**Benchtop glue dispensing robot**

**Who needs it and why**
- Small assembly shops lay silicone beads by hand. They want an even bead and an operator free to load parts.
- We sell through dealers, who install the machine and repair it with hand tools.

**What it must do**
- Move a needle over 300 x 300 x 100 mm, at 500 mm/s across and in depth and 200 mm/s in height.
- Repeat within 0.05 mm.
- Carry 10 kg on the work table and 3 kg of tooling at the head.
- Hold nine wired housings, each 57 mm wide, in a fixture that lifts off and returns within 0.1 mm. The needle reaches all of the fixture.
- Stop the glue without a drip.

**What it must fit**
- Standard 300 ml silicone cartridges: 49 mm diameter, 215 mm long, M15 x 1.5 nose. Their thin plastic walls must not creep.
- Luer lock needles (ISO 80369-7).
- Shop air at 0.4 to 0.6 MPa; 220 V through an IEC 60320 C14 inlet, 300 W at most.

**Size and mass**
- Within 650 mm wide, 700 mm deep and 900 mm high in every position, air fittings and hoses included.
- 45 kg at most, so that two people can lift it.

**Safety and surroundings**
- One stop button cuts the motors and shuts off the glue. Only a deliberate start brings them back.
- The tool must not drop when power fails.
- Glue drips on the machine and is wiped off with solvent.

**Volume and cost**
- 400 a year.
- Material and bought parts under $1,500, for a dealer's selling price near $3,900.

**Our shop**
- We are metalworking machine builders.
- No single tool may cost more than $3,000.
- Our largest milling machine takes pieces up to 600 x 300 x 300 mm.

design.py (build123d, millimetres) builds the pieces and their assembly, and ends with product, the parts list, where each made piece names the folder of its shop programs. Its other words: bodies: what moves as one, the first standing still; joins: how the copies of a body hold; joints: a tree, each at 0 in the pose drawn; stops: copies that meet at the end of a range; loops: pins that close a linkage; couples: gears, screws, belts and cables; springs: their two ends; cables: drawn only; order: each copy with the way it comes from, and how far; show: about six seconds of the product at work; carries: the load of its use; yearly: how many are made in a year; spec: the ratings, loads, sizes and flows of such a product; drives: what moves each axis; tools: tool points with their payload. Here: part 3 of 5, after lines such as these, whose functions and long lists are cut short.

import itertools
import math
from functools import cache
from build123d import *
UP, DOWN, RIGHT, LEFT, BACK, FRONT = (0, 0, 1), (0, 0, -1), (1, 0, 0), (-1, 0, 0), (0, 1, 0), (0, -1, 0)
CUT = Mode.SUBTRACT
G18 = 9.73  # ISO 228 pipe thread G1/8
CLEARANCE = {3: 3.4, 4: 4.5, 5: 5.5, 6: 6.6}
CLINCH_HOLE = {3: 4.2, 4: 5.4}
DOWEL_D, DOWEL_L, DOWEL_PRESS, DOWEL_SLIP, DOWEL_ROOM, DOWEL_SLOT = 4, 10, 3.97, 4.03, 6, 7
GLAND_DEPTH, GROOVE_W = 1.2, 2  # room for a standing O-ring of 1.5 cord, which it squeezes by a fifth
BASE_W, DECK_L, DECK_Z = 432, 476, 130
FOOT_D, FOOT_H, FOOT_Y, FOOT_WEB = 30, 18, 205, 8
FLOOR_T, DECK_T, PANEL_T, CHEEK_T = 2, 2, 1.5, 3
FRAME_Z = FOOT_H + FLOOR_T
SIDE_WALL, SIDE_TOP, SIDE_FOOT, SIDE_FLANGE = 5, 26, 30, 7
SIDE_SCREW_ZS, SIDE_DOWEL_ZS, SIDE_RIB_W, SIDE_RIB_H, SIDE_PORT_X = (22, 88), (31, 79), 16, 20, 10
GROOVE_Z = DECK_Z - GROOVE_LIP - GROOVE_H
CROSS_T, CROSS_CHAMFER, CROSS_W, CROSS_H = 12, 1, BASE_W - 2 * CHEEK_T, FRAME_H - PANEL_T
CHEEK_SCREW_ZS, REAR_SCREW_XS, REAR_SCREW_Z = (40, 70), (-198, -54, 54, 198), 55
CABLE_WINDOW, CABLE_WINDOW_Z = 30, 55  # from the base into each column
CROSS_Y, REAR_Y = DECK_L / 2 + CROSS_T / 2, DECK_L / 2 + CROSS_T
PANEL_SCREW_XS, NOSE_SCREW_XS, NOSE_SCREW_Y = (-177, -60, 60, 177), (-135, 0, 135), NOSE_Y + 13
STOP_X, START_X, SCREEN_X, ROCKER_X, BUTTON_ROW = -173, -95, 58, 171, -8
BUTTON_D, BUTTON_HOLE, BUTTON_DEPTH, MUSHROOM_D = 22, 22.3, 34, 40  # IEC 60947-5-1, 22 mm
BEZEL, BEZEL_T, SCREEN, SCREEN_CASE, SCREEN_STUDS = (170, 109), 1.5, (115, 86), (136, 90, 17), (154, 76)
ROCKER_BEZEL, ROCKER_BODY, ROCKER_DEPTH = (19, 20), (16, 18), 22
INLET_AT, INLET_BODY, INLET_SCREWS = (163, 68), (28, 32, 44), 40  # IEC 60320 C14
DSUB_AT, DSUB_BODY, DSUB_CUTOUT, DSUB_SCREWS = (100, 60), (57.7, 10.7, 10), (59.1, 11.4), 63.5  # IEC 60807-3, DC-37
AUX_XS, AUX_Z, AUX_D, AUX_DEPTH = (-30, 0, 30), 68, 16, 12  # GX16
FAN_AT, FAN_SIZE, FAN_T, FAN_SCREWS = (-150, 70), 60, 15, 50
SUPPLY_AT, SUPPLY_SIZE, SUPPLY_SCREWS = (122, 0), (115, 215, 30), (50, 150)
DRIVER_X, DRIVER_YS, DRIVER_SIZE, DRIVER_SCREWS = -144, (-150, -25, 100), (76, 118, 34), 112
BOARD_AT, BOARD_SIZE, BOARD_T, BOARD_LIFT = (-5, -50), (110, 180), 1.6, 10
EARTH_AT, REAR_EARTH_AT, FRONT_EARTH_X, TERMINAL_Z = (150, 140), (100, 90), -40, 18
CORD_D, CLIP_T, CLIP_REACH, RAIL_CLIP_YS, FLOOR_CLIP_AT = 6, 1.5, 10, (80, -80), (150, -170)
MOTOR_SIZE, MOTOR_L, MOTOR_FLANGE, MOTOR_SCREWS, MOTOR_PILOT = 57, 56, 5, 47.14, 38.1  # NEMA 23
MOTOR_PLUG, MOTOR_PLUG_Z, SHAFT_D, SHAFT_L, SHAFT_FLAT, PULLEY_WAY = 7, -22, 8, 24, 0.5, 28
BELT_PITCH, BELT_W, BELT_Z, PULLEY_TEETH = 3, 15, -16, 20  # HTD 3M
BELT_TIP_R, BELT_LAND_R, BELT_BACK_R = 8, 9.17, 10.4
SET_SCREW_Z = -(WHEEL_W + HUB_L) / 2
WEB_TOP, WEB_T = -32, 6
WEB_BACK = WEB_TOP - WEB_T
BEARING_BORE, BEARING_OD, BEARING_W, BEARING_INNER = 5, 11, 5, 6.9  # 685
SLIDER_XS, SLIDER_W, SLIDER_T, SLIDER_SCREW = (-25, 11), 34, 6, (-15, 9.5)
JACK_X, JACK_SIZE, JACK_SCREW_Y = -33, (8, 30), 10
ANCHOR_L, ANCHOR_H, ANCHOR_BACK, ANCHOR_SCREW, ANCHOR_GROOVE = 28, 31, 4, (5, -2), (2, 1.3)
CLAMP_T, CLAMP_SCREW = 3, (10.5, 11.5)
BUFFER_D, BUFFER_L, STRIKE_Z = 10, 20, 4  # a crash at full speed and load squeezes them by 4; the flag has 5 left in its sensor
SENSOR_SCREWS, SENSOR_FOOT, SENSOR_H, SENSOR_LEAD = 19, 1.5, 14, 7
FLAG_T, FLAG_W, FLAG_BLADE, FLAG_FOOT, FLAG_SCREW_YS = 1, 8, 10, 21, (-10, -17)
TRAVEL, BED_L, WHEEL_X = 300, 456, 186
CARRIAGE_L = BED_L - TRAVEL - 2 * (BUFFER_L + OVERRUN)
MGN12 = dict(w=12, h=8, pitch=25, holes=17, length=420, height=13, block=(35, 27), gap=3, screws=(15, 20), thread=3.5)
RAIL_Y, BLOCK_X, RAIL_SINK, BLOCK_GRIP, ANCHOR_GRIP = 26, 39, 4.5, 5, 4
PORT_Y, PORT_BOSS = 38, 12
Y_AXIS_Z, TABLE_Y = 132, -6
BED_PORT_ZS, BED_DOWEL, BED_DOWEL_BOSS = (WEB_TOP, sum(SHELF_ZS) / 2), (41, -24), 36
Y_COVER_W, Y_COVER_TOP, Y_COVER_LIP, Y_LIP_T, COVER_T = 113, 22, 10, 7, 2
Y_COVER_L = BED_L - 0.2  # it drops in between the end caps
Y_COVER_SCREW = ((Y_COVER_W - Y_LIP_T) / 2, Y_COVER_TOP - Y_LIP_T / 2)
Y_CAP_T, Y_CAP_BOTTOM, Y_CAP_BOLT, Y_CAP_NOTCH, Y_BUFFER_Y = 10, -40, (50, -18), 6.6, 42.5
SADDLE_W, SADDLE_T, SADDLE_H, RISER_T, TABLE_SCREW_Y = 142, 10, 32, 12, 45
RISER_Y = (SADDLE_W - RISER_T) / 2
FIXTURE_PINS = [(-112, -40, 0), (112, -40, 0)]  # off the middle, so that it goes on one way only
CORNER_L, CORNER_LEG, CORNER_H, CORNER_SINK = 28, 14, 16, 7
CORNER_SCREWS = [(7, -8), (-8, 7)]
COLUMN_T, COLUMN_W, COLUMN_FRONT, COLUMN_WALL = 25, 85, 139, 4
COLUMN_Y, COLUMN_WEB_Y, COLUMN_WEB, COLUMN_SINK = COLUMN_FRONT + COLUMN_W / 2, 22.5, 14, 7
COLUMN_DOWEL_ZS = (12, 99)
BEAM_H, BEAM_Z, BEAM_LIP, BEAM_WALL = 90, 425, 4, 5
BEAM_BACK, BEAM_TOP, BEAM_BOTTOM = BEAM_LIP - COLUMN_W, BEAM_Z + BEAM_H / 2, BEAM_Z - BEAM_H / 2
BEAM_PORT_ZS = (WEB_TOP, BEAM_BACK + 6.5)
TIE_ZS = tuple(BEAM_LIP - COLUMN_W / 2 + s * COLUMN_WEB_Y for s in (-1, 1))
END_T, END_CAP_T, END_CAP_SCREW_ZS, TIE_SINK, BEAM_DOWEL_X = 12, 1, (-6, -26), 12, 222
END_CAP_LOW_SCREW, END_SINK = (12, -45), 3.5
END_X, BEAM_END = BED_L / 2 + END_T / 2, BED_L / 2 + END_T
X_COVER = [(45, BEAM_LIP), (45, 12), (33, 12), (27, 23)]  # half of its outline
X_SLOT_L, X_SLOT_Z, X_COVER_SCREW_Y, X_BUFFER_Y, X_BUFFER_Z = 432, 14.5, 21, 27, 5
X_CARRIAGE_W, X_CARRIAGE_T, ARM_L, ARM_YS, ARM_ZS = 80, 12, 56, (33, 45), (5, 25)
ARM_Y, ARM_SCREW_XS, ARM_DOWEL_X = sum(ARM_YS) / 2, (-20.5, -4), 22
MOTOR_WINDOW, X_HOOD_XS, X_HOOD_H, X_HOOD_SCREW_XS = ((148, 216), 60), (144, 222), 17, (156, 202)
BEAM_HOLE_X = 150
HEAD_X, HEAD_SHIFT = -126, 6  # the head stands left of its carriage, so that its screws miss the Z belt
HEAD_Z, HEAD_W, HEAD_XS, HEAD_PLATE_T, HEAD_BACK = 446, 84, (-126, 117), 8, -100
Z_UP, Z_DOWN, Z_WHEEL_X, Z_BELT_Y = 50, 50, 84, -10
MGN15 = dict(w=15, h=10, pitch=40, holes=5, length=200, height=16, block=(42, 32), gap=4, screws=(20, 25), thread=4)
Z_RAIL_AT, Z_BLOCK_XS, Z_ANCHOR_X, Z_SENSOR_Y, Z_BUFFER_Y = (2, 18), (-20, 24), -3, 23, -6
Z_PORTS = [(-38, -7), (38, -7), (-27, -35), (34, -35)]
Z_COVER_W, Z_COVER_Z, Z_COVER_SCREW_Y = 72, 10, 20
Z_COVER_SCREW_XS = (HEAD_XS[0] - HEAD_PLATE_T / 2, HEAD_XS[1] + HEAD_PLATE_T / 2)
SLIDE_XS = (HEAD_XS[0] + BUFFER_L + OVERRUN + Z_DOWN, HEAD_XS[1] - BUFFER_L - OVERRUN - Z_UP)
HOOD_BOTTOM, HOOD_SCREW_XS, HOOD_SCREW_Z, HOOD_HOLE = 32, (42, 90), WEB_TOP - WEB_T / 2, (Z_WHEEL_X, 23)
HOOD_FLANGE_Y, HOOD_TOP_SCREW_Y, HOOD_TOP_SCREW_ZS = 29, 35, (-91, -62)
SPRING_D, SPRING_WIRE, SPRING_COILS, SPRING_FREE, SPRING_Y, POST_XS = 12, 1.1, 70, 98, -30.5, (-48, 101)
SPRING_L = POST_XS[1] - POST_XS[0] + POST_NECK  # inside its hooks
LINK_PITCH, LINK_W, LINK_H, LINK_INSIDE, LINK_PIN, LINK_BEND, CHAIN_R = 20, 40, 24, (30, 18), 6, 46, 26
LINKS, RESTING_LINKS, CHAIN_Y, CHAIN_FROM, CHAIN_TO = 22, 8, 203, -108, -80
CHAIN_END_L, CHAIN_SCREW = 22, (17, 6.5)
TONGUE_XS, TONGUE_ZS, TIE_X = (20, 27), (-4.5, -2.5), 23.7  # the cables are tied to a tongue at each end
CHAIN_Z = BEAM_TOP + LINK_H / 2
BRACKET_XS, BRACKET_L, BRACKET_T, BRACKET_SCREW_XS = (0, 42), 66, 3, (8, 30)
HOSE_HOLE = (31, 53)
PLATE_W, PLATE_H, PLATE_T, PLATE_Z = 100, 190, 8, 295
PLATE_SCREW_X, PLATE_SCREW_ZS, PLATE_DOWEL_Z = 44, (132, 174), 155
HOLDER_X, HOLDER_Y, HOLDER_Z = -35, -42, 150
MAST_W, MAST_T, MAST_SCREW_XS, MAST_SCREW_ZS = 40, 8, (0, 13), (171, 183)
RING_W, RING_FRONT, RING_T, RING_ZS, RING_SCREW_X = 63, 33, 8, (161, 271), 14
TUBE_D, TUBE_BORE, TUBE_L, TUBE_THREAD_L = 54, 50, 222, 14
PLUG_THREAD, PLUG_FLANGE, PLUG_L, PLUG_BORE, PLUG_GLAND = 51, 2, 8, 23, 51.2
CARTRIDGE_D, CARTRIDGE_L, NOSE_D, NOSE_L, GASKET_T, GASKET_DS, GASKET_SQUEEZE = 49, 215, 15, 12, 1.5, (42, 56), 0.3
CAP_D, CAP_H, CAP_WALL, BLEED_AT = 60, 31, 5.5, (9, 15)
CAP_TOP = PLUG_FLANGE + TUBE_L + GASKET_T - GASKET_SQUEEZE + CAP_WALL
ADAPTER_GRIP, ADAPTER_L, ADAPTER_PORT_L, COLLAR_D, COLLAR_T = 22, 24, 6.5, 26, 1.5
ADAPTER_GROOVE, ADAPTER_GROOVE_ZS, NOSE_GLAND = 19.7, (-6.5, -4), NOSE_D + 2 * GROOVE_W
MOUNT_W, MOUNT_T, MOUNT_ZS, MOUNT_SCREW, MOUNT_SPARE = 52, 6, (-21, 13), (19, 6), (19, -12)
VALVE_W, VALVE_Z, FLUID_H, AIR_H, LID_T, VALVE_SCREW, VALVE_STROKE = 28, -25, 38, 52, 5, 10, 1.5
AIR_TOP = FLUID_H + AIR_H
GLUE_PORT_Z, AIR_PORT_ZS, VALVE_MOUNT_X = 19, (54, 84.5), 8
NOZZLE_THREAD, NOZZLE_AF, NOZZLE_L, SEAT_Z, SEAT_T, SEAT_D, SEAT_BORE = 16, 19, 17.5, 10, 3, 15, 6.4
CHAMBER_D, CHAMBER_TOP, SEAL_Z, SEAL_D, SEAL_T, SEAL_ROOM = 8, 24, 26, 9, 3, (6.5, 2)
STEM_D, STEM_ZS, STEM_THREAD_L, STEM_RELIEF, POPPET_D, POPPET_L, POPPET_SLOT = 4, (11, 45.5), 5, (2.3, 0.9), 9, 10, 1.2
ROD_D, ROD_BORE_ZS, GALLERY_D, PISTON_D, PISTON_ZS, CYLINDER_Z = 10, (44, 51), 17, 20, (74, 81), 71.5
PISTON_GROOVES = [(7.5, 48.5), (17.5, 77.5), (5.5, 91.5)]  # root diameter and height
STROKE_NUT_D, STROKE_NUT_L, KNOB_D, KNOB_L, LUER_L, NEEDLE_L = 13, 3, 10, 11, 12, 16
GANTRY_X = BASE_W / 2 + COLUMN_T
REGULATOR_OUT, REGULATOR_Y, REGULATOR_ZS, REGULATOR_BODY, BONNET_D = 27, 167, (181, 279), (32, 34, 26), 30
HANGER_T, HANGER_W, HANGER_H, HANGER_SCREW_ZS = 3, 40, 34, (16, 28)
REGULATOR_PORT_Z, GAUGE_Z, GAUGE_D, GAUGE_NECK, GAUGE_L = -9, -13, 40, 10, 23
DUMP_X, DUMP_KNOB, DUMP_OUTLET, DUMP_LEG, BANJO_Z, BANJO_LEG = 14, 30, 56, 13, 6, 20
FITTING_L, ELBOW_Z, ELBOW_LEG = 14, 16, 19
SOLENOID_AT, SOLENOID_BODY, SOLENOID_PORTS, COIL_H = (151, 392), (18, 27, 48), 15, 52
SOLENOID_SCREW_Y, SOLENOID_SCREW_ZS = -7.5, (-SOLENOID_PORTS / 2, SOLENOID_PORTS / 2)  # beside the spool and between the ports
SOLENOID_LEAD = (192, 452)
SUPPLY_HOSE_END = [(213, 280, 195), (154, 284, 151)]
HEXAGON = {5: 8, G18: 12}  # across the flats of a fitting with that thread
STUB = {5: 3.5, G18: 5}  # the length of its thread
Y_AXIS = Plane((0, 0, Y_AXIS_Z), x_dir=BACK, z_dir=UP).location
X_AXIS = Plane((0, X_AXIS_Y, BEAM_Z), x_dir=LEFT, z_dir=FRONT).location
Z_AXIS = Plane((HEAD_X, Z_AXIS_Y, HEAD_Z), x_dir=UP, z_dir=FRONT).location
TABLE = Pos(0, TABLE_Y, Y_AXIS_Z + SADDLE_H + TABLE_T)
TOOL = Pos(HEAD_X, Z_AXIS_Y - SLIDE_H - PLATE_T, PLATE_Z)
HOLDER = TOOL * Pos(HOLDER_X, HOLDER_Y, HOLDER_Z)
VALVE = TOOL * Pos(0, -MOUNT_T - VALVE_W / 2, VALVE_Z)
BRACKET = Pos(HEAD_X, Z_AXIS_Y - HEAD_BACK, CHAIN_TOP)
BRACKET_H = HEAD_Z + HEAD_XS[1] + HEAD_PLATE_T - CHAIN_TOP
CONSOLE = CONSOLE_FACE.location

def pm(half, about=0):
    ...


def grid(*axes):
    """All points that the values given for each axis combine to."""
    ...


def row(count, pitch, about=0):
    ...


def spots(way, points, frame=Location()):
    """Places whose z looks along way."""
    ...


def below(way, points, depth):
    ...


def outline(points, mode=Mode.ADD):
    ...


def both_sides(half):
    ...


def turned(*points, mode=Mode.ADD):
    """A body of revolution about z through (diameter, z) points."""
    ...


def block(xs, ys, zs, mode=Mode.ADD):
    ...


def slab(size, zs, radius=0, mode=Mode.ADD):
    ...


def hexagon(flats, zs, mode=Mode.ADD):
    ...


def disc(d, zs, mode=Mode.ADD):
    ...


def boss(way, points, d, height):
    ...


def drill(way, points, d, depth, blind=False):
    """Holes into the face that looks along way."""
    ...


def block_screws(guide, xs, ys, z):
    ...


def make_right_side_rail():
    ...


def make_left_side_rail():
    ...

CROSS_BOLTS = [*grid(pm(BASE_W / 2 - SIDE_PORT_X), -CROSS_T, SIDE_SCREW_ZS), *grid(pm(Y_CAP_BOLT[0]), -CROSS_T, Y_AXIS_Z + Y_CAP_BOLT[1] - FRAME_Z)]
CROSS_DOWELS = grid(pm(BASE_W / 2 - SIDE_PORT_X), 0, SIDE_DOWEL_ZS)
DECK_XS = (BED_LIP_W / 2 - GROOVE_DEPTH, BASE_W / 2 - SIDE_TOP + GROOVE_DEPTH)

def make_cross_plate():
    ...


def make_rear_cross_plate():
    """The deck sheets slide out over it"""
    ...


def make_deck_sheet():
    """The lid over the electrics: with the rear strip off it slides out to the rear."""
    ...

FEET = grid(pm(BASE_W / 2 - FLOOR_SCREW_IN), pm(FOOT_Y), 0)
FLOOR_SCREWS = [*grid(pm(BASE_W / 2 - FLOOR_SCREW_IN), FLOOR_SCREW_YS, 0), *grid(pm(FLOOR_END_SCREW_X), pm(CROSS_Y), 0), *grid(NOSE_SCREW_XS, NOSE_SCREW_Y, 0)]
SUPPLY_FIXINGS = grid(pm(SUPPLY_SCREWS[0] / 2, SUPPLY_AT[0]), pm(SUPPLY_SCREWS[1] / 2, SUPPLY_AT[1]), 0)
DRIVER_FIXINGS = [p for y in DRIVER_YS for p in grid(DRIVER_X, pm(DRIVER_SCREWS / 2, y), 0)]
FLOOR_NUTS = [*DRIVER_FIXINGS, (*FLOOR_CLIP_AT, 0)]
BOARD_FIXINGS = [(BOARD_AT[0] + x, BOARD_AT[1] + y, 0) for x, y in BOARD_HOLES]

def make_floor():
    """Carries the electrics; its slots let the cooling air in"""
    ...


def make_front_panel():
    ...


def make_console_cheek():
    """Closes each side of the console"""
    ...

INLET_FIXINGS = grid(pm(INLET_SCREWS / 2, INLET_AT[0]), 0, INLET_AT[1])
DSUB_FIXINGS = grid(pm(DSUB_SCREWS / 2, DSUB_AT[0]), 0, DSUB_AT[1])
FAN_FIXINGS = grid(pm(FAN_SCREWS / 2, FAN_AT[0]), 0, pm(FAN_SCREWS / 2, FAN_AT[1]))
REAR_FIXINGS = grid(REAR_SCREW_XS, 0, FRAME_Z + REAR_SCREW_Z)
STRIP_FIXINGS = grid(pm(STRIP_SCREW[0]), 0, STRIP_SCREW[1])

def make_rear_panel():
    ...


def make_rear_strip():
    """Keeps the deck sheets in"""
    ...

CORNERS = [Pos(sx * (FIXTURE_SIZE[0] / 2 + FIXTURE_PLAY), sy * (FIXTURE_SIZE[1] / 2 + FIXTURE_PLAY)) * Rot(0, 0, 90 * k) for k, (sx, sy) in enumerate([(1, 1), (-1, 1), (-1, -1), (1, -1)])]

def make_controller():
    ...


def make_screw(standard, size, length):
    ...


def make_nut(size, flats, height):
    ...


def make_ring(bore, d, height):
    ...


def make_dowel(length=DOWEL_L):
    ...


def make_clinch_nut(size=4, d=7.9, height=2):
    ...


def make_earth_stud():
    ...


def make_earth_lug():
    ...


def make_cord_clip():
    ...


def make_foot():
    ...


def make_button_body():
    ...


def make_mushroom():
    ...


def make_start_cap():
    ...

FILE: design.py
def make_switch_body():
    with BuildPart() as body:
        slab(ROCKER_BEZEL, (0, 2), 1)
        slab(ROCKER_BODY, (7 - ROCKER_DEPTH, 0))
        with BuildSketch(Plane.YZ):
            outline(both_sides([(ROCKER_BODY[1] / 2 + 0.5, -PANEL_T), (ROCKER_BODY[1] / 2, -8)]))
        extrude(amount=3, both=True)
        for x, y in grid(pm(4), pm(4)):
            block(pm(2.4, x), pm(0.4, y), (-ROCKER_DEPTH, 7 - ROCKER_DEPTH))
        slab((14, 16), (-6, 2), mode=CUT)
        drill(RIGHT, [(7.6, 0, 0)], 2.1, 15.2)
    return body.part


def make_rocker():
    with BuildPart() as rocker:
        with BuildSketch(Plane.YZ):
            outline([(-7, -2), (7, -3), (7.3, 2.4), (0, 3.2), (-6.5, 5.4)])
        extrude(amount=6.9, both=True)
        boss(RIGHT, [(-7.5, 0, 0)], 2, 15)
    return rocker.part


def make_screen_case():
    with BuildPart() as case:
        slab(BEZEL, (0, BEZEL_T), 3)
        slab(SCREEN_CASE[:2], (-SCREEN_CASE[2], 0), 2)
        slab((20, 8), (-SCREEN_CASE[2] - 5, -SCREEN_CASE[2]))
        slab(SCREEN, (-1, BEZEL_T), mode=CUT)
        slab([size + 4 for size in SCREEN], (-1.5, 0), mode=CUT)
        boss(DOWN, grid(pm(SCREEN_STUDS[0] / 2), pm(SCREEN_STUDS[1] / 2), 0), 3, 6)
    return case.part


def make_screen_glass():
    with BuildPart() as glass:
        slab(SCREEN, (-1, BEZEL_T - 0.5))
        slab([size + 4 for size in SCREEN], (-1, 0))
    return glass.part


def make_screen_gasket():
    with BuildPart() as gasket:
        slab([size + 4 for size in SCREEN], (-1.5, -1))
        slab([size - 2 for size in SCREEN], (-1.5, -1), mode=CUT)
    return gasket.part


def make_power_supply():
    w, l, h = SUPPLY_SIZE
    with BuildPart() as supply:
        slab((w, l), (0, h))
        block(pm(w / 2 - 1.5), (-l / 2, 16 - l / 2), (6, h), CUT)
        block(pm(45), (2 - l / 2, 14 - l / 2), (6, TERMINAL_Z + 4))
        with Locations(*grid(row(9, 9.5), 8 - l / 2, TERMINAL_Z + 2)):
            Box(8, 12, 4, mode=CUT)
        with Locations(*grid(row(9, 10), row(3, 55, 10), h)):
            Box(4, 45, 2, mode=CUT)
        drill(DOWN, grid(pm(SUPPLY_SCREWS[0] / 2), pm(SUPPLY_SCREWS[1] / 2), 0), 4, 6)
    return supply.part


def make_driver():
    w, l, h = DRIVER_SIZE
    with BuildPart() as driver:
        with BuildSketch():
            Rectangle(w, l)
            with Locations(*grid(0, pm(l / 2))):
                SlotCenterToCenter(l - DRIVER_SCREWS, CLEARANCE[4], rotation=90, mode=CUT)
        extrude(amount=3)
        slab((w, l - 16), (0, h))
        for ys in ((-48, -14), (14, 46)):
            block((w / 2, w / 2 + 12), ys, (8, TERMINAL_Z))
        with Locations(*grid(row(7, 8), 0, h)):
            Box(4, l, 8, mode=CUT)
    return driver.part


def make_panel_socket(body, screws, mouth):
    """Mains inlet or D-sub: a flange outside the panel, and the body through it."""
    with BuildPart() as socket:
        slab((screws + 8, body[1] + 3), (0, 2), 3)
        slab(body[:2], (-body[2], 0), 1)
        slab((mouth[0] + 2, mouth[1] + 2), (2, 6), 3)
        slab(mouth[:2], (6 - mouth[2], 6), 2, CUT)
        drill(UP, grid(pm(screws / 2), 0, 2), 3.2, 2)
        boss(UP, [(x, 2 * (k % 2) - 1, 6 - mouth[2]) for k, x in enumerate(row(mouth[3], mouth[0] / (mouth[3] + 1)))], 1, mouth[2] - 1)
    return socket.part


def make_aux_socket():
    with BuildPart() as socket:
        turned((0, -AUX_DEPTH), (12, -AUX_DEPTH), (12, -7), (AUX_D, -7), (AUX_D, 0), (19, 0), (19, 2), (15, 2), (15, 7), (13, 7), (13, 0), (0, 0))
        boss(UP, grid(pm(2.5), pm(2.5), 0), 1.5, 6)
    return socket.part


def make_fan():
    with BuildPart() as fan:
        slab((FAN_SIZE, FAN_SIZE), (-FAN_T, 0), 4)
        disc(FAN_SIZE - 3, (-FAN_T, 0), CUT)
        disc(24, (2 - FAN_T, 0))
        for size in ((FAN_SIZE - 2, 3), (3, FAN_SIZE - 2)):
            slab(size, (-2, 0))
        with PolarLocations(19, 7), Locations(Pos(0, 0, -FAN_T / 2) * Rot(35, 0, 0)):
            Box(17, 11, 1)
        drill(UP, grid(pm(FAN_SCREWS / 2), pm(FAN_SCREWS / 2), 0), 4.3, FAN_T)
    return fan.part


# ---------------------------------------------------------------- bought air and glue parts

def make_straight_fitting(thread, d):
    with BuildPart() as fitting:
        disc(thread, (-STUB[thread], 0))
        hexagon(max(HEXAGON[thread], d + 5), (0, 6))
        turned((0, 6), (d + 4, 6), (d + 4, FITTING_L - 3), (d + 1.5, FITTING_L - 3), (d + 1.5, FITTING_L - 1.5), (d + 4, FITTING_L - 1.5), (d + 4, FITTING_L), (0, FITTING_L))
        disc(d + 0.1, (4, FITTING_L), CUT)
        disc(d - 1.5, (-STUB[thread], 4), CUT)
    return fitting.part


def hose_leg(way, root, d, length):
    """A push-in socket for a hose of diameter d."""
    boss(way, [root], d + 5, length - 3)
    boss(way, [root], d + 1.5, length)
    boss(way, below(way, [root], 1.5 - length), d + 5.5, 1.5)


def hose_bore(way, root, d, length):
    mouth = below(way, [root], -length)
    drill(way, mouth, d + 0.1, 10)
    drill(way, mouth, d - 1.8, length)


def make_elbow(thread, d):
    with BuildPart() as elbow:
        disc(thread, (-STUB[thread], 0))
        hexagon(HEXAGON[thread] + 2, (0, 8))
        turned((0, 8), (d + 7, 8), (d + 7, ELBOW_Z + d / 2 + 2), (d + 3, ELBOW_Z + d / 2 + 4), (0, ELBOW_Z + d / 2 + 4))
        hose_leg(BACK, (0, 0, ELBOW_Z), d, ELBOW_LEG)
        hose_bore(BACK, (0, 0, ELBOW_Z), d, ELBOW_LEG)
        disc(d - 1.4, (-STUB[thread], ELBOW_Z + d / 2), CUT)
    return elbow.part


def banjo():
    disc(G18, (-STUB[G18], 0))
    disc(15, (0, 2 * BANJO_Z))
    hexagon(HEXAGON[G18], (2 * BANJO_Z, 2 * BANJO_Z + 3))


def make_banjo_elbow():
    with BuildPart() as elbow:
        banjo()
        hose_leg(FRONT, (0, 0, BANJO_Z), 6, BANJO_LEG)
        hose_bore(FRONT, (0, 0, BANJO_Z), 6, BANJO_LEG)
        disc(5.5, (-STUB[G18], BANJO_Z + 3), CUT)
    return elbow.part


def make_inlet_tee():
    """The supply comes from below, and the branch goes up to the second regulator"""
    root = (0, 0, ELBOW_Z)
    with BuildPart() as tee:
        disc(G18, (-STUB[G18], 0))
        hexagon(HEXAGON[G18] + 2, (0, 8))
        turned((0, 8), (14, 8), (14, ELBOW_Z + 7), (12, ELBOW_Z + 8), (0, ELBOW_Z + 8))
        hose_leg(BACK, root, 8, ELBOW_LEG)
        boss(FRONT, [root], 12, ELBOW_LEG - 2)
        for way, d in ((BACK, 8), (FRONT, 6)):
            hose_bore(way, root, d, ELBOW_LEG)
        disc(6.6, (-STUB[G18], ELBOW_Z + 4), CUT)
    return tee.part


def make_dump_valve():
    """A quarter turn of its knob shuts the regulator off and vents the holder."""
    with BuildPart() as valve:
        banjo()
        block((0, DUMP_X), pm(5), pm(5, BANJO_Z))
        boss(UP, [(DUMP_X, 0, 0.5)], 18, DUMP_OUTLET + 8)
        boss(BACK, [(DUMP_X, 0, DUMP_KNOB)], 16, 13)
        block(pm(2, DUMP_X), (13, 21), pm(10, DUMP_KNOB))
        boss(BACK, [(DUMP_X, 0, DUMP_OUTLET)], 12, DUMP_LEG - 2)
        hose_bore(BACK, (DUMP_X, 0, DUMP_OUTLET), 6, DUMP_LEG)
        drill(UP, [(DUMP_X, 0, DUMP_OUTLET + 4)], 6.6, DUMP_OUTLET + 1)
        drill(RIGHT, [(DUMP_X, 0, BANJO_Z)], 4.6, DUMP_X)
        disc(5.5, (-STUB[G18], BANJO_Z + 3), CUT)
    return valve.part


def make_air_coupling():
    with BuildPart() as coupling:
        turned((8, 0), (12, 0), (12, 4), (17, 4), (17, 20), (13, 22), (13, 30), (8, 30))
    return coupling.part


def make_regulator():
    """IN is at the rear, under the seat; OUT is over it."""
    w, l, h = REGULATOR_BODY
    with BuildPart() as regulator:
        slab((w, l), (4 - h, 0), 7)
        turned((0, -h - 4), (18, -h - 4), (26, 4 - h), (0, 4 - h))
        turned((0, 0), (BONNET_D, 0), (BONNET_D, 12), (24, 12), (24, 14), (28, 14), (26, 42), (23, 44), (0, 44))
        with Locations((0, 0, 32)), PolarLocations(14.2, 12):
            Cylinder(1.5, 26, mode=CUT)
        for way in (FRONT, BACK):
            drill(way, [(0, way[1] * l / 2, REGULATOR_PORT_Z)], G18, 7)
        drill(RIGHT, [(w / 2, 0, GAUGE_Z)], G18, 7)
        for way, z in zip((BACK, FRONT), pm(2.5, REGULATOR_PORT_Z)):
            drill(way, [(0, way[1] * l / 2, z)], 4, l / 2 + 2)
        disc(3, pm(2.5, REGULATOR_PORT_Z), CUT)
    return regulator.part


def make_regulator_nut():
    with BuildPart() as nut:
        turned((BONNET_D, 0), (36, 0), (36, 7), (34, 9), (BONNET_D, 9))
        with PolarLocations(18.4, 16):
            Cylinder(1.2, 20, mode=CUT)
    return nut.part


def make_gauge_stem():
    with BuildPart() as stem:
        disc(G18, (-STUB[G18], 0))
        slab((11, 11), (0, GAUGE_NECK + 2), 1)
    return stem.part


def make_gauge():
    top = GAUGE_NECK + GAUGE_L
    with BuildPart() as gauge:
        turned((0, GAUGE_NECK), (GAUGE_D - 5, GAUGE_NECK), (GAUGE_D, GAUGE_NECK + 3), (GAUGE_D, top), (GAUGE_D - 3, top), (GAUGE_D - 3, top - 5), (0, top - 5))
        slab((11, 11), (0, GAUGE_NECK + 2), 1, CUT)
        block((-14, 3), pm(0.6), (top - 5, top - 4))
    return gauge.part


def make_gauge_lens():
    with BuildPart() as lens:
        disc(GAUGE_D - 3, pm(1.5, GAUGE_NECK + GAUGE_L))
    return lens.part


def make_solenoid_valve():
    w, l, h = SOLENOID_BODY
    with BuildPart() as valve:
        block((0, w), pm(l / 2), pm(h / 2))
        block((1, w - 1), pm(l / 2 - 3), (-h / 2 - 6, -h / 2))
        drill(FRONT, grid(w / 2, -l / 2, row(3, SOLENOID_PORTS)), G18, 6.5)
        drill(BACK, grid(w / 2, l / 2, row(2, SOLENOID_PORTS)), G18, 6.5)
        drill(RIGHT, grid(w, SOLENOID_SCREW_Y, SOLENOID_SCREW_ZS), 3.3, w)
    return valve.part


def make_solenoid_coil():
    w, l, h = SOLENOID_BODY
    top = h / 2 + COIL_H
    with BuildPart() as coil:
        block((0, w - 1), pm(l / 2 - 2), (h / 2, h / 2 + 19))
        with Locations((w / 2 + 1, 0, h / 2 + 34)):
            Box(w, l - 5, 28)
        fillet(coil.edges().filter_by(Axis.Z).group_by(Axis.Z)[-1], 4)
        boss(UP, [(w / 2, 0, h / 2)], 13, top - h / 2)
        block((3, w + 3), (0, l), pm(9, SOLENOID_LEAD[1] - SOLENOID_AT[1]))
    return coil.part


def make_silencer():
    with BuildPart() as silencer:
        turned((0, -STUB[G18]), (G18, -STUB[G18]), (G18, 0), (11, 0), (11, 4), (7, 16), (0, 16))
        hexagon(HEXAGON[G18], (0, 4))
    return silencer.part


def make_bleed_valve():
    with BuildPart() as valve:
        disc(5, (-STUB[5], 0))
        hexagon(HEXAGON[5], (0, 7))
        disc(4.5, (7, 11))
        boss(RIGHT, [(0, 0, 3.6)], 5.5, 13)
    return valve.part


def make_cartridge():
    with BuildPart() as cartridge:
        turned((10, -NOSE_L), (NOSE_D, -NOSE_L), (NOSE_D, 0), (CARTRIDGE_D, 0), (CARTRIDGE_D, CARTRIDGE_L), (CARTRIDGE_D - 2.5, CARTRIDGE_L), (CARTRIDGE_D - 2.5, 2), (10, 2))
    return cartridge.part


def make_cartridge_piston():
    d = CARTRIDGE_D - 2.5
    with BuildPart() as piston:
        turned((0, 0), (d, 0), (d, 22), (d - 3, 22), (d - 3, 2), (0, 2))
    return piston.part


def make_luer_adapter():
    with BuildPart() as adapter:
        turned((0, 6), (6, 6), (6, 0), (9, 0), (9, -LUER_L), (6.6, -LUER_L), (6.6, -5), (4, -5), (4, -LUER_L - 1), (0, -LUER_L - 1))  # ISO 80369-7
        hexagon(10, (-4, 0))
        disc(2, (-LUER_L - 1, 6), CUT)
    return adapter.part


def make_needle():
    with BuildPart() as needle:
        turned((4, 6), (6.5, 6), (6.5, -3), (3, -8), (1.3, -8), (1.3, -NEEDLE_L), (0.9, -NEEDLE_L), (0.9, -6), (4, -2))
    return needle.part


# ---------------------------------------------------------------- where the copies stand

def chain_pins(shift=0):
    """The pins of the drag chain (x, z) with the head shifted along the beam: a lower run, a half circle, an upper run."""
    def walk(centre):
        def at(s):
            a = (s - centre + CHAIN_FROM) / CHAIN_R
            turn = min(max(a, 0), math.pi)
            return centre + CHAIN_R * (math.sin(turn) - abs(a - turn)), CHAIN_Z + CHAIN_R * (1 - math.cos(turn))

        s, pins = 0, [at(0)]
        for _ in range(LINKS):
            for _ in range(10):
                s += LINK_PITCH - math.dist(at(s), pins[-1])
            pins.append(at(s))
        return pins

    centre = shift / 2
    for _ in range(12):
        centre += (CHAIN_TO + shift - walk(centre)[-1][0]) / 2
    return walk(centre)


def link_slopes(shift=0):
    pins = chain_pins(shift)
    return [math.degrees(math.atan2(abs(b[1] - a[1]), b[0] - a[0])) for a, b in zip(pins, pins[1:])]


@cache
def link_bends(shift=0):
    slopes = link_slopes(shift)
    return [b - a for a, b in zip([0, *slopes], slopes)]


def each(frames, way, points):
    return [place for frame in frames for place in spots(way, points, frame)]


AXES = {"Y": Y_AXIS, "X": X_AXIS, "Z": Z_AXIS}
SADDLE, X_CARRIAGE = Y_AXIS * Pos(TABLE_Y, 0), X_AXIS * Pos(-HEAD_X - HEAD_SHIFT, 0)
DRIVE_ENDS = [Y_AXIS * Pos(WHEEL_X, 0), X_AXIS * Pos(WHEEL_X, 0), Z_AXIS * Pos(Z_WHEEL_X, Z_BELT_Y) * Rot(0, 0, -90)]
MOTORS = each(DRIVE_ENDS, UP, [(0, 0, WEB_BACK)])
IDLE_ENDS = [Y_AXIS * Pos(-WHEEL_X, 0), X_AXIS * Pos(-WHEEL_X, 0), Z_AXIS * Pos(-Z_WHEEL_X, Z_BELT_Y)]
ANCHORS = [SADDLE, X_CARRIAGE, Z_AXIS * Pos(Z_ANCHOR_X, Z_BELT_Y)]
FLAGS = [SADDLE * Pos(CARRIAGE_L / 2, 0, STRIKE_Z), X_CARRIAGE * Pos(CARRIAGE_L / 2, 0, STRIKE_Z), Z_AXIS * Pos(SLIDE_XS[1], Z_SENSOR_Y, STRIKE_Z)]
SENSORS = [Y_AXIS * Pos(BED_L / 2, 0, STRIKE_Z), X_AXIS * Pos(BED_L / 2, 0, STRIKE_Z), Z_AXIS * Pos(HEAD_XS[1], Z_SENSOR_Y, STRIKE_Z)]
CROSS_PLATES = [Rot(0, 0, a) * Pos(0, -DECK_L / 2, FRAME_Z) for a in (0, 180)]
Y_CAPS = [Y_AXIS * Rot(0, 0, a) * Pos(BED_L / 2, 0) for a in (0, 180)]
COLUMNS = [Pos(0, COLUMN_Y, FRAME_Z) * Rot(0, 0, a) * Pos(BASE_W / 2, 0) for a in (0, 180)]
FLOOR, REAR = Pos(0, 0, FOOT_H), Pos(0, REAR_Y + PANEL_T, 0)
FLOOR_EARTH, REAR_EARTH = Pos(*EARTH_AT, FRAME_Z), spots(FRONT, [(REAR_EARTH_AT[0], REAR_Y, REAR_EARTH_AT[1])])[0]
FRONT_EARTH = Pos(FRONT_EARTH_X, NOSE_SCREW_Y, FRAME_Z + PANEL_T) * Rot(0, 0, 90)

PANEL_EARTHS = [REAR_EARTH, FRONT_EARTH]
CORD_CLIPS = [*[Plane((BASE_W / 2 - SIDE_RIB_W, y, FRAME_Z + SIDE_SCREW_ZS[0]), x_dir=UP, z_dir=LEFT).location for y in RAIL_CLIP_YS], Pos(*FLOOR_CLIP_AT, FRAME_Z)]
CHAIN_ENDS = [Pos(CHAIN_FROM, CHAIN_Y, CHAIN_Z), Pos(CHAIN_TO, CHAIN_Y, CHAIN_Z + 2 * CHAIN_R) * Rot(0, 180, 0)]
HANGERS = [Pos(GANTRY_X, REGULATOR_Y, z) for z in REGULATOR_ZS]
REGULATORS = [hanger * Pos(REGULATOR_OUT, 0) for hanger in HANGERS]
OUT_PORTS, IN_PORTS = (each(REGULATORS, way, [(0, way[1] * REGULATOR_BODY[1] / 2, REGULATOR_PORT_Z)]) for way in (FRONT, BACK))
GAUGES = each(REGULATORS, RIGHT, [(REGULATOR_BODY[0] / 2, 0, GAUGE_Z)])
SOLENOID = Pos(GANTRY_X, *SOLENOID_AT)
SOLENOID_FRONT = spots(FRONT, grid(SOLENOID_BODY[0] / 2, -SOLENOID_BODY[1] / 2, row(3, SOLENOID_PORTS)), SOLENOID)
COUPLING = Plane(SUPPLY_HOSE_END[1], z_dir=Vector(SUPPLY_HOSE_END[1]) - Vector(SUPPLY_HOSE_END[0])).location
BUTTONS = [CONSOLE * Pos(x, BUTTON_ROW) for x in (STOP_X, START_X, ROCKER_X)]
SLIDER_TOP, BOARD_Z, DRIVER_Z = WEB_TOP + SLIDER_T, FOOT_H + BOARD_LIFT, FRAME_Z
SEAL_ZS, STROKE_NUT_Z = (SEAL_Z, SEAL_Z + SEAL_T), AIR_TOP + LID_T + VALVE_STROKE

PLACES = {
    "Right side rail": [Pos(BASE_W / 2, 0, FRAME_Z)],
    "Left side rail": [Pos(-BASE_W / 2, 0, FRAME_Z)],
    "Cross plate": CROSS_PLATES[:1],
    "Rear cross plate": CROSS_PLATES[1:],
    "Frame dowel": each(CROSS_PLATES, BACK, below(BACK, CROSS_DOWELS, DOWEL_L / 2)),
    "Deck sheet": [Pos(x, 0, GROOVE_Z) for x in (0, -sum(DECK_XS))],
    "Floor": [FLOOR],
    "Foot": spots(UP, FEET, FLOOR),
    "Front panel": [Location()],
    "Console cheek": [Pos(x, 0, 0) for x in pm((CROSS_W + CHEEK_T) / 2)],
    "Rear panel": [REAR],
    "Rear strip": [REAR],
    "Panel clinch nut": spots(UP, grid(NOSE_SCREW_XS, NOSE_SCREW_Y, FRAME_Z + PANEL_T)),
    "Floor clinch nut": spots(DOWN, FLOOR_NUTS, FLOOR),
    "Standoff": spots(UP, BOARD_FIXINGS, FLOOR),
    "Earth stud": [FLOOR_EARTH * Pos(0, 0, -FLOOR_T), *[at * Pos(0, 0, -PANEL_T) for at in PANEL_EARTHS]],
    "Toothed washer": [FLOOR_EARTH, *PANEL_EARTHS],
    "Earth lug": [*[FLOOR_EARTH * Pos(0, 0, 0.5 + k) * Rot(0, 0, a) for k, a in enumerate((90, 180, 225))], *[at * Pos(0, 0, 0.5) for at in PANEL_EARTHS]],
    "Earth nut": [FLOOR_EARTH * Pos(0, 0, 3.5), *[at * Pos(0, 0, 1.5) for at in PANEL_EARTHS]],
    "Cord clip": CORD_CLIPS,
    "Power supply": [Pos(*SUPPLY_AT, FRAME_Z)],
    "Stepper driver": [Pos(DRIVER_X, y, DRIVER_Z) for y in DRIVER_YS],
    "Controller board": [Pos(*BOARD_AT, BOARD_Z)],
    "Stop switch": BUTTONS[:1],
    "Stop mushroom": BUTTONS[:1],
    "Start switch": BUTTONS[1:2],
    "Start cap": BUTTONS[1:2],
    "Button nut": each(BUTTONS[:2], DOWN, [(0, 0, -PANEL_T)]),
    "Power switch": BUTTONS[2:],
    "Power rocker": BUTTONS[2:],
    "Touchscreen": [CONSOLE * Pos(SCREEN_X, 0)],
    "Screen glass": [CONSOLE * Pos(SCREEN_X, 0)],
    "Screen gasket": [CONSOLE * Pos(SCREEN_X, 0)],
    "Screen nut": spots(DOWN, grid(pm(SCREEN_STUDS[0] / 2, SCREEN_X), pm(SCREEN_STUDS[1] / 2), -PANEL_T), CONSOLE),
    "Mains inlet": spots(BACK, [(INLET_AT[0], 0, INLET_AT[1])], REAR),
    "IO socket": spots(BACK, [(DSUB_AT[0], 0, DSUB_AT[1])], REAR),
    "Socket nut": [at * Rot(0, 0, 30) for at in spots(FRONT, below(BACK, INLET_FIXINGS + DSUB_FIXINGS, PANEL_T), REAR)],
    "Aux socket": spots(BACK, grid(AUX_XS, 0, AUX_Z), REAR),
    "Aux nut": spots(FRONT, grid(AUX_XS, -PANEL_T, AUX_Z), REAR),
    "Fan": spots(BACK, [(FAN_AT[0], -PANEL_T, FAN_AT[1])], REAR),
    "Fan nut": spots(FRONT, below(BACK, FAN_FIXINGS, PANEL_T + FAN_T), REAR),

    "Y bed": [Y_AXIS],
    "Y end cap": Y_CAPS,
    "Bed pin": each(Y_CAPS, RIGHT, grid(-DOWEL_L / 2, pm(BED_DOWEL[0]), BED_DOWEL[1])),
    "Y cover": [Y_AXIS * Pos((Y_COVER_L - BED_L) / 2, 0)],  # screwed tight to the front cap
    "Y buffer": each(Y_CAPS, LEFT, grid(0, pm(Y_BUFFER_Y), STRIKE_Z)),
    "Saddle": [SADDLE],
    "Table dowel": spots(UP, grid(0, pm(RISER_Y), SADDLE_H - DOWEL_L / 2), SADDLE),
    "Table": [TABLE],
    "Fixture dowel": spots(UP, below(UP, FIXTURE_PINS, DOWEL_L / 2), TABLE),
    "Fixture": [TABLE],
    "Corner block": [TABLE * corner for corner in CORNERS],

    "Rail": each([Y_AXIS, X_AXIS], UP, grid(0, pm(RAIL_Y), -MGN12["height"])),
    "Ball block": each([SADDLE, X_CARRIAGE], UP, grid(pm(BLOCK_X), pm(RAIL_Y), -MGN12["height"])),
    "Z rail": [Z_AXIS * Pos(*Z_RAIL_AT, -MGN15["height"])],
    "Z ball block": spots(UP, grid(Z_BLOCK_XS, Z_RAIL_AT[1], -MGN15["height"]), Z_AXIS),
    **dict.fromkeys(("Motor", "Rotor"), MOTORS[:2]),
    **dict.fromkeys(("Z motor", "Z rotor", "Z brake"), MOTORS[2:]),
    "Pulley": each(DRIVE_ENDS, UP, [(0, 0, BELT_Z)]),
    "Belt": each([Y_AXIS, X_AXIS], UP, [(0, 0, BELT_Z - BELT_W / 2)]),
    "Z belt": [Z_AXIS * Pos(0, Z_BELT_Y, BELT_Z - BELT_W / 2)],
    "Belt anchor": ANCHORS,
    "Belt clamp": each(ANCHORS, FRONT, [(0, -BELT_BACK_R, BELT_Z)]),
    "Tensioner": each(IDLE_ENDS, UP, [(0, 0, WEB_TOP)]),
    "Jack block": each(IDLE_ENDS, UP, [(JACK_X, 0, WEB_TOP)]),
    "Idler spacer": each(IDLE_ENDS, UP, [(0, 0, SLIDER_TOP)]),
    "Idler axle": each(IDLE_ENDS, UP, [(0, 0, SLIDER_TOP)]),
    "Idler": each(IDLE_ENDS, UP, [(0, 0, BELT_Z)]),
    "Bearing inner ring": each(IDLE_ENDS, UP, grid(0, 0, (BELT_Z - BEARING_W, BELT_Z))),
    "Bearing outer ring": each(IDLE_ENDS, UP, grid(0, 0, (BELT_Z - BEARING_W, BELT_Z))),
    "Home sensor": SENSORS,
    "Sensor grommet": each([Y_AXIS, X_AXIS], DOWN, [(BED_L / 2 - SENSOR_LEAD, 0, WEB_TOP)]),
    "Flag": FLAGS,

    "Column": COLUMNS,
    "Column dowel": [p for way in (LEFT, RIGHT) for p in spots(way, grid(-way[0] * (BASE_W + DOWEL_L) / 2, COLUMN_Y + COLUMN_WEB_Y, COLUMN_DOWEL_ZS), Pos(0, 0, FRAME_Z))],
    "Window grommet": each(COLUMNS, RIGHT, [(-SIDE_WALL, 0, CABLE_WINDOW_Z)]),
    "Beam grommet": spots(DOWN, [(-BEAM_HOLE_X, CHAIN_Y, BEAM_TOP)]),
    "Solenoid grommet": spots(LEFT, [(GANTRY_X, *SOLENOID_LEAD)]),
    "Beam dowel": spots(UP, grid(pm(BEAM_DOWEL_X), COLUMN_Y + COLUMN_WEB_Y, BEAM_BOTTOM - DOWEL_L / 2)),
    "Beam": [X_AXIS],
    "X cover": [X_AXIS],
    "Left end plate": [X_AXIS * Pos(END_X, 0)],
    "Right end plate": [X_AXIS * Pos(-END_X, 0)],
    "Left end cap": [X_AXIS * Pos(GANTRY_X, 0)],
    "Right end cap": [X_AXIS * Pos(-GANTRY_X, 0)],
    "X buffer": [p for way in (LEFT, RIGHT) for p in spots(way, grid(-way[0] * BED_L / 2, pm(X_BUFFER_Y), X_BUFFER_Z), X_AXIS)],
    "X motor hood": [X_AXIS * Pos(0, 0, BEAM_BACK)],
    "X carriage": [X_CARRIAGE],
    "Head dowel": spots(UP, grid(ARM_DOWEL_X, pm(ARM_Y), ARM_ZS[1] - DOWEL_L / 2), X_CARRIAGE),

    "Z body": [Z_AXIS],
    "Head top": [Z_AXIS * Pos(HEAD_XS[1], 0)],
    "Head bottom": [Z_AXIS * Pos(HEAD_XS[0], 0)],
    "Z buffer": [spots(way, [(x, Z_BUFFER_Y, STRIKE_Z)], Z_AXIS)[0] for way, x in zip((RIGHT, LEFT), HEAD_XS)],
    "Z cover": [Z_AXIS * Pos(0, 0, Z_COVER_Z)],
    "Head hood": [Z_AXIS],
    "Hood clinch nut": spots(LEFT, grid(HEAD_XS[1] - PANEL_T, pm(HOOD_TOP_SCREW_Y), HOOD_TOP_SCREW_ZS), Z_AXIS),
    "Hood grommet": [Z_AXIS * Pos(*HOOD_HOLE, HEAD_BACK)],
    "Z slide": [Z_AXIS],
    "Spring post": [Z_AXIS * Pos(POST_XS[1], SPRING_Y, WEB_TOP), *spots(DOWN, [(POST_XS[0], SPRING_Y, 0)], Z_AXIS)],
    "Z spring": spots(RIGHT, [((sum(POST_XS) - SPRING_L) / 2, SPRING_Y, BELT_Z)], Z_AXIS),
    "Chain bracket": [BRACKET],
    "Hose grommet": [BRACKET * Pos(*HOSE_HOLE)],
    "Chain anchor": CHAIN_ENDS[:1],
    "Chain link": [Pos(x, CHAIN_Y, z) * Rot(0, -slope, 0) for (x, z), slope in zip(chain_pins(), link_slopes())],
    "Chain end": CHAIN_ENDS[1:],
    "Chain end nut": each(CHAIN_ENDS[1:], UP, grid(CHAIN_SCREW[0], pm(CHAIN_SCREW[1]), -LINK_INSIDE[1] / 2)),
    "Cable tie": [end * Pos(x, 0) for end, x in zip(CHAIN_ENDS, pm(TIE_X))],

    "Plate dowel": spots(BACK, grid(pm(PLATE_SCREW_X), PLATE_T - DOWEL_L / 2, PLATE_DOWEL_Z), TOOL),
    "Tool plate": [TOOL],
    "Mast": [TOOL * Pos(HOLDER_X, 0)],
    "Holder clamp": spots(UP, grid(HOLDER_X, HOLDER_Y, RING_ZS), TOOL),
    "Thumb screw": spots(FRONT, grid(HOLDER_X, HOLDER_Y - TUBE_D / 2, RING_ZS), TOOL),
    "Holder plug": [HOLDER],
    "Plug seal": [HOLDER * Pos(0, 0, PLUG_FLANGE + GROOVE_W / 2)],
    "Holder tube": [HOLDER * Pos(0, 0, PLUG_FLANGE)],
    "Cartridge": [HOLDER * Pos(0, 0, PLUG_L)],
    "Cartridge piston": [HOLDER * Pos(0, 0, PLUG_L + CARTRIDGE_L - 32)],
    "Outlet adapter": [HOLDER * Pos(0, 0, PLUG_L)],
    "Adapter seal": [HOLDER * Pos(0, 0, PLUG_L + sum(ADAPTER_GROOVE_ZS) / 2)],
    "Nose seal": [HOLDER * Pos(0, 0, PLUG_L - GLAND_DEPTH / 2)],
    "Outlet fitting": spots(DOWN, [(0, 0, PLUG_L - ADAPTER_L)], HOLDER),
    "Cap gasket": [HOLDER * Pos(0, 0, CAP_TOP - CAP_WALL - GASKET_T)],
    "Holder cap": [HOLDER * Pos(0, 0, CAP_TOP)],
    "Bleed valve": [HOLDER * Pos(*BLEED_AT, CAP_TOP)],
    "Air fitting": [HOLDER * Pos(0, 0, CAP_TOP)],

    "Valve bracket": [TOOL],
    "Fluid body": [VALVE],
    "Air cylinder body": [VALVE],
    "Valve lid": [VALVE * Pos(0, 0, AIR_TOP)],
    "Valve spring": [VALVE * Pos(0, 0, ROD_BORE_ZS[1])],
    "Valve piston": [VALVE],
    "Valve stem": [VALVE],
    "Valve head": [VALVE * Pos(0, 0, STEM_ZS[0])],
    "Valve seat": [VALVE * Pos(0, 0, SEAT_Z)],
    "Seat seal": [VALVE * Pos(0, 0, SEAT_Z + SEAT_T - GLAND_DEPTH / 2)],
    "Seal housing": spots(UP, grid(0, 0, SEAL_ZS), VALVE),
    "Stem seal": [VALVE * Pos(0, 0, z + SEAL_T - SEAL_ROOM[1] / 2) for z in SEAL_ZS],
    "Gland nut": [VALVE * Pos(0, 0, SEAL_Z + 2 * SEAL_T)],
    **{name: [VALVE * Pos(0, 0, z)] for name, (_, z) in zip(("Rod seal", "Piston seal", "Tail seal"), PISTON_GROOVES)},
    "Lid seal": [VALVE * Pos(0, 0, AIR_TOP - 0.4)],
    "Stroke nut": [VALVE * Pos(0, 0, STROKE_NUT_Z)],
    "Stroke knob": [VALVE * Pos(0, 0, STROKE_NUT_Z + STROKE_NUT_L)],
    "Nozzle cap": [VALVE],
    "Nozzle seal": [VALVE * Pos(0, 0, GROOVE_W / 2)],
    "Luer adapter": [VALVE * Pos(0, 0, -NOZZLE_L)],
    "Needle": [VALVE * Pos(0, 0, -NOZZLE_L - LUER_L)],
    "Glue elbow": [spots(FRONT, [(0, -VALVE_W / 2, GLUE_PORT_Z)], VALVE)[0] * Rot(0, 0, 15)],
    "Air elbow": [port * Rot(0, 0, lean) for port, lean in zip(spots(RIGHT, grid(VALVE_W / 2, 0, AIR_PORT_ZS), VALVE), (-20, 0))],

    "Regulator bracket": HANGERS,
    "Regulator": REGULATORS,
    "Regulator nut": each(REGULATORS, UP, [(0, 0, HANGER_T)]),
    "Gauge stem": GAUGES,
    "Gauge": GAUGES,
    "Gauge lens": GAUGES,
    "Inlet tee": IN_PORTS[:1],
    "Tee collet": spots(FRONT, [(0, 2 - ELBOW_LEG, ELBOW_Z)], IN_PORTS[0]),
    "Dump valve": OUT_PORTS[:1],
    "Dump collet": spots(BACK, [(DUMP_X, DUMP_LEG - 2, DUMP_OUTLET)], OUT_PORTS[0]),
    "Banjo elbow": [IN_PORTS[1] * Rot(0, 0, 180), OUT_PORTS[1], SOLENOID_FRONT[1] * Rot(0, 0, 60)],
    "Solenoid valve": [SOLENOID],
    "Solenoid coil": [SOLENOID],
    "Silencer": SOLENOID_FRONT[::2],
    "Pilot fitting": spots(BACK, grid(SOLENOID_BODY[0] / 2, SOLENOID_BODY[1] / 2, row(2, SOLENOID_PORTS)), SOLENOID),
    "Air coupling": [COUPLING],
    "Coupling collet": [COUPLING],
}

CAP, BUTTON, SUNK, GRUB = "ISO4762", "ISO7380", "ISO10642", "ISO4026"
SCREWS = {
    "Frame screw": (CAP, 5, 16, each(CROSS_PLATES, FRONT, below(FRONT, CROSS_BOLTS, 5.5))),
    "Floor screw": (BUTTON, 4, 8, spots(DOWN, FLOOR_SCREWS, FLOOR)),
    "Foot screw": (BUTTON, 5, 16, spots(DOWN, below(UP, FEET, FOOT_WEB), FLOOR)),
    "Panel screw": (BUTTON, 4, 10, spots(UP, grid(PANEL_SCREW_XS, -CROSS_Y, DECK_Z))),
    "Cheek screw": (BUTTON, 4, 10, [p for way in (LEFT, RIGHT) for p in spots(way, grid(way[0] * BASE_W / 2, -CROSS_T / 2, CHEEK_SCREW_ZS), CROSS_PLATES[0])]),
    "Rear screw": (BUTTON, 4, 10, spots(BACK, REAR_FIXINGS, REAR)),
    "Strip screw": (BUTTON, 4, 10, spots(BACK, STRIP_FIXINGS, REAR)),
    "Socket screw": (BUTTON, 3, 8, spots(BACK, below(FRONT, INLET_FIXINGS + DSUB_FIXINGS, 2), REAR)),
    "Fan screw": (BUTTON, 4, 22, spots(BACK, FAN_FIXINGS, REAR)),
    "Supply screw": (BUTTON, 4, 5, spots(DOWN, SUPPLY_FIXINGS, FLOOR)),  # the supply takes 3 mm of screw at most
    "Clip screw": (BUTTON, 4, 6, each(CORD_CLIPS, UP, [(0, 0, CLIP_T)])),
    "Driver screw": (CAP, 4, 8, spots(UP, DRIVER_FIXINGS, Pos(0, 0, DRIVER_Z + 3))),
    "Board screw": (BUTTON, 3, 6, spots(UP, BOARD_FIXINGS, Pos(0, 0, BOARD_Z + BOARD_T))),

    "Y cap screw": (CAP, 4, 16, each(Y_CAPS, RIGHT, grid(Y_CAP_T - 4.5, pm(PORT_Y), BED_PORT_ZS))),
    "Buffer screw": (BUTTON, 4, 16, each(Y_CAPS, RIGHT, grid(Y_CAP_T, pm(Y_BUFFER_Y), STRIKE_Z))),
    "Y cover screw": (BUTTON, 3, 16, each(Y_CAPS, RIGHT, grid(Y_CAP_T, pm(Y_COVER_SCREW[0]), Y_COVER_SCREW[1]))),
    "Table screw": (SUNK, 5, 16, spots(UP, grid(pm(RISER_Y), pm(TABLE_SCREW_Y), 0), TABLE)),
    "Corner screw": (CAP, 4, 16, each(PLACES["Corner block"], UP, [(*p, CORNER_H - CORNER_SINK) for p in CORNER_SCREWS])),

    "Rail screw": (CAP, 3, 10, each(PLACES["Rail"], UP, grid(row(MGN12["holes"], MGN12["pitch"]), 0, MGN12["h"] - RAIL_SINK))),
    "Block screw": (CAP, 3, 8, each(PLACES["Ball block"], UP, block_screws(MGN12, 0, 0, MGN12["height"] + BLOCK_GRIP))),
    "Z rail screw": (CAP, 3, 12, each(PLACES["Z rail"], UP, grid(row(MGN15["holes"], MGN15["pitch"]), 0, MGN15["h"] - RAIL_SINK))),
    "Z block screw": (CAP, 3, 8, each(PLACES["Z ball block"], UP, block_screws(MGN15, 0, 0, MGN15["height"] + BLOCK_GRIP))),
    "Motor screw": (CAP, 4, 10, each(MOTORS, DOWN, grid(pm(MOTOR_SCREWS / 2), pm(MOTOR_SCREWS / 2), -MOTOR_FLANGE))),
    "Pulley screw": (GRUB, 4, 5, [p for f in PLACES["Pulley"] for p in spots(RIGHT, [(SHAFT_D / 2 - SHAFT_FLAT + 5, 0, SET_SCREW_Z)], f) + spots(BACK, [(0, SHAFT_D / 2 + 5, SET_SCREW_Z)], f)]),
    "Anchor screw": (CAP, 4, 12, each(ANCHORS, UP, grid(pm(ANCHOR_SCREW[0]), ANCHOR_SCREW[1], ANCHOR_GRIP))),
    "Belt screw": (BUTTON, 3, 10, each(PLACES["Belt clamp"], UP, grid(pm(CLAMP_SCREW[0]), pm(CLAMP_SCREW[1]), CLAMP_T))),
    "Tensioner screw": (CAP, 4, 12, each(IDLE_ENDS, UP, grid(SLIDER_SCREW[0], pm(SLIDER_SCREW[1]), SLIDER_TOP))),
    "Jack block screw": (CAP, 4, 12, each(IDLE_ENDS, UP, grid(JACK_X, pm(JACK_SCREW_Y), SLIDER_TOP))),
    "Jack screw": (CAP, 3, 20, each(PLACES["Jack block"], LEFT, [(-JACK_SIZE[0] / 2, 0, SLIDER_T / 2)])),
    "Sensor screw": (CAP, 3, 6, each(SENSORS, LEFT, grid(-SENSOR_FOOT, pm(SENSOR_SCREWS / 2), 0))),
    "Flag screw": (BUTTON, 3, 5, each(FLAGS, RIGHT, grid(FLAG_T, FLAG_SCREW_YS, 0))),

    "Column screw": (CAP, 6, 30, each(COLUMNS, RIGHT, grid(COLUMN_T - COLUMN_SINK, pm(COLUMN_WEB_Y), SIDE_SCREW_ZS))),
    "End plate screw": (BUTTON, 5, 20, [p for way in (LEFT, RIGHT) for p in spots(way, grid(way[0] * (BEAM_END - END_SINK), pm(PORT_Y), BEAM_PORT_ZS), X_AXIS)]),
    "Tie bolt": (CAP, 5, 90, spots(FRONT, grid(pm(END_X), TIE_SINK - BEAM_H / 2, TIE_ZS), X_AXIS)),
    "End cap screw": (BUTTON, 3, 6, spots(FRONT, grid(pm(END_X), -BEAM_H / 2, END_CAP_SCREW_ZS), X_AXIS) + [spots(way, [(way[0] * GANTRY_X, *END_CAP_LOW_SCREW)], X_AXIS)[0] for way in (LEFT, RIGHT)]),
    "X cover screw": (BUTTON, 3, 8, spots(UP, grid(pm(END_X + 1), pm(X_COVER_SCREW_Y), X_COVER[-1][1]), X_AXIS)),
    "X hood screw": (BUTTON, 3, 8, spots(DOWN, grid(X_HOOD_SCREW_XS, pm(PORT_Y + 1), BEAM_BACK - PANEL_T), X_AXIS)),

    "Head screw": (SUNK, 5, 16, spots(UP, grid(ARM_SCREW_XS, pm(ARM_Y), ARM_ZS[1] + WEB_T), X_CARRIAGE)),
    "Head bottom screw": (SUNK, 3, 16, each(PLACES["Head bottom"], LEFT, [(-HEAD_PLATE_T, *p) for p in Z_PORTS])),
    "Head top screw": (SUNK, 3, 16, each(PLACES["Head top"], RIGHT, [(HEAD_PLATE_T, *p) for p in Z_PORTS])),
    "Hood screw": (BUTTON, 3, 6, [p for way in (FRONT, BACK) for p in spots(way, grid(HOOD_SCREW_XS, way[1] * (HEAD_W / 2 + PANEL_T), HOOD_SCREW_Z), Z_AXIS)]),
    "Hood top screw": (SUNK, 3, 12, each(PLACES["Head top"], RIGHT, grid(HEAD_PLATE_T, pm(HOOD_TOP_SCREW_Y), HOOD_TOP_SCREW_ZS))),
    "Z cover screw": (BUTTON, 3, 8, each(PLACES["Z cover"], UP, grid(Z_COVER_SCREW_XS, pm(Z_COVER_SCREW_Y), COVER_T))),
    "Bracket screw": (BUTTON, 3, 10, spots(BACK, grid(BRACKET_SCREW_XS, BRACKET_T, BRACKET_H - HEAD_PLATE_T / 2), BRACKET)),
    "Chain anchor screw": (BUTTON, 3, 8, each(PLACES["Chain anchor"], UP, grid(-CHAIN_SCREW[0], pm(CHAIN_SCREW[1]), -LINK_INSIDE[1] / 2))),
    "Chain end screw": (BUTTON, 3, 12, each(PLACES["Chain end"], DOWN, grid(CHAIN_SCREW[0], pm(CHAIN_SCREW[1]), -LINK_H / 2 - BRACKET_T))),

    "Plate screw": (CAP, 4, 12, spots(FRONT, grid(pm(PLATE_SCREW_X), 4.5, PLATE_SCREW_ZS), TOOL)),
    "Mast screw": (CAP, 4, 16, each(PLACES["Mast"], FRONT, grid(MAST_SCREW_XS, -MAST_T, MAST_SCREW_ZS))),
    "Clamp screw": (SUNK, 4, 14, each(PLACES["Mast"], BACK, grid(pm(RING_SCREW_X), 0, RING_ZS))),
    "Mount screw": (CAP, 4, 12, spots(FRONT, grid(pm(MOUNT_SCREW[0]), -MOUNT_T, MOUNT_SCREW[1]), TOOL)),
    "Valve fixing screw": (SUNK, 4, 12, spots(BACK, grid(pm(VALVE_MOUNT_X), 0, VALVE_Z + GLUE_PORT_Z), TOOL)),
    "Valve tie screw": (CAP, 3, 60, spots(UP, grid(pm(VALVE_SCREW), pm(VALVE_SCREW), AIR_TOP + LID_T - 3), VALVE)),
    "Regulator screw": (BUTTON, 4, 10, each(HANGERS, RIGHT, grid(HANGER_T, COLUMN_Y - COLUMN_WEB_Y - REGULATOR_Y, HANGER_SCREW_ZS))),
    "Solenoid screw": (CAP, 3, 25, spots(RIGHT, grid(SOLENOID_BODY[0], SOLENOID_SCREW_Y, SOLENOID_SCREW_ZS), SOLENOID)),
}
PLACES.update({name: screw[3] for name, screw in SCREWS.items()})
O_RINGS = {"Stem seal": (4, 1.5), "Rod seal": (7.5, 1.5), "Piston seal": (17, 1.5), "Tail seal": (5.5, 1.5), "Lid seal": (20.5, 1),
           "Seat seal": (11, 1.5), "Nozzle seal": (14, 1.5), "Plug seal": (48, 1.5), "Adapter seal": (19, 2), "Nose seal": (16, 1.5)}


def copies(name, piece):
    return [place * piece for place in PLACES[name]]


def screws(name):
    return copies(name, make_screw(*SCREWS[name][:3]))


if __name__ == "__main__":
    assembly = Compound(children=[
        *copies("Right side rail", make_right_side_rail()),  # Right side rail
        *copies("Left side rail", make_left_side_rail()),  # Left side rail
        *copies("Cross plate", make_cross_plate()),  # Cross plate
        *copies("Rear cross plate", make_rear_cross_plate()),  # Rear cross plate
        *copies("Frame dowel", make_dowel()),  # Frame dowel
        *copies("Deck sheet", make_deck_sheet()),  # Deck sheet
        *copies("Floor", make_floor()),  # Floor
        *copies("Foot", make_foot()),  # Foot
        *copies("Front panel", make_front_panel()),  # Front panel
        *copies("Console cheek", make_console_cheek()),  # Console cheek
        *copies("Rear panel", make_rear_panel()),  # Rear panel
        *copies("Rear strip", make_rear_strip()),  # Rear strip
        *copies("Panel clinch nut", make_clinch_nut()),  # Panel clinch nut
        *copies("Floor clinch nut", make_clinch_nut()),  # Floor clinch nut
        *copies("Standoff", make_ring(3, CLINCH_HOLE[3], BOARD_LIFT)),  # Standoff
        *copies("Earth stud", make_earth_stud()),  # Earth stud
        *copies("Toothed washer", make_ring(4.3, 8, 0.5)),  # Toothed washer
        *copies("Earth lug", make_earth_lug()),  # Earth lug
        *copies("Earth nut", make_nut(4, 7, 3.2)),  # Earth nut
        *copies("Cord clip", make_cord_clip()),  # Cord clip
        *copies("Power supply", make_power_supply()),  # Power supply
        *copies("Stepper driver", make_driver()),  # Stepper driver
        *copies("Controller board", make_controller()),  # Controller board
        *copies("Stop switch", make_button_body()),  # Stop switch
        *copies("Stop mushroom", make_mushroom()),  # Stop mushroom
        *copies("Start switch", make_button_body()),  # Start switch
        *copies("Start cap", make_start_cap()),  # Start cap
        *copies("Button nut", make_nut(BUTTON_D, 25, 3)),  # Button nut
        *copies("Power switch", make_switch_body()),  # Power switch
        *copies("Power rocker", make_rocker()),  # Power rocker
        *copies("Touchscreen", make_screen_case()),  # Touchscreen
        *copies("Screen glass", make_screen_glass()),  # Screen glass
        *copies("Screen gasket", make_screen_gasket()),  # Screen gasket
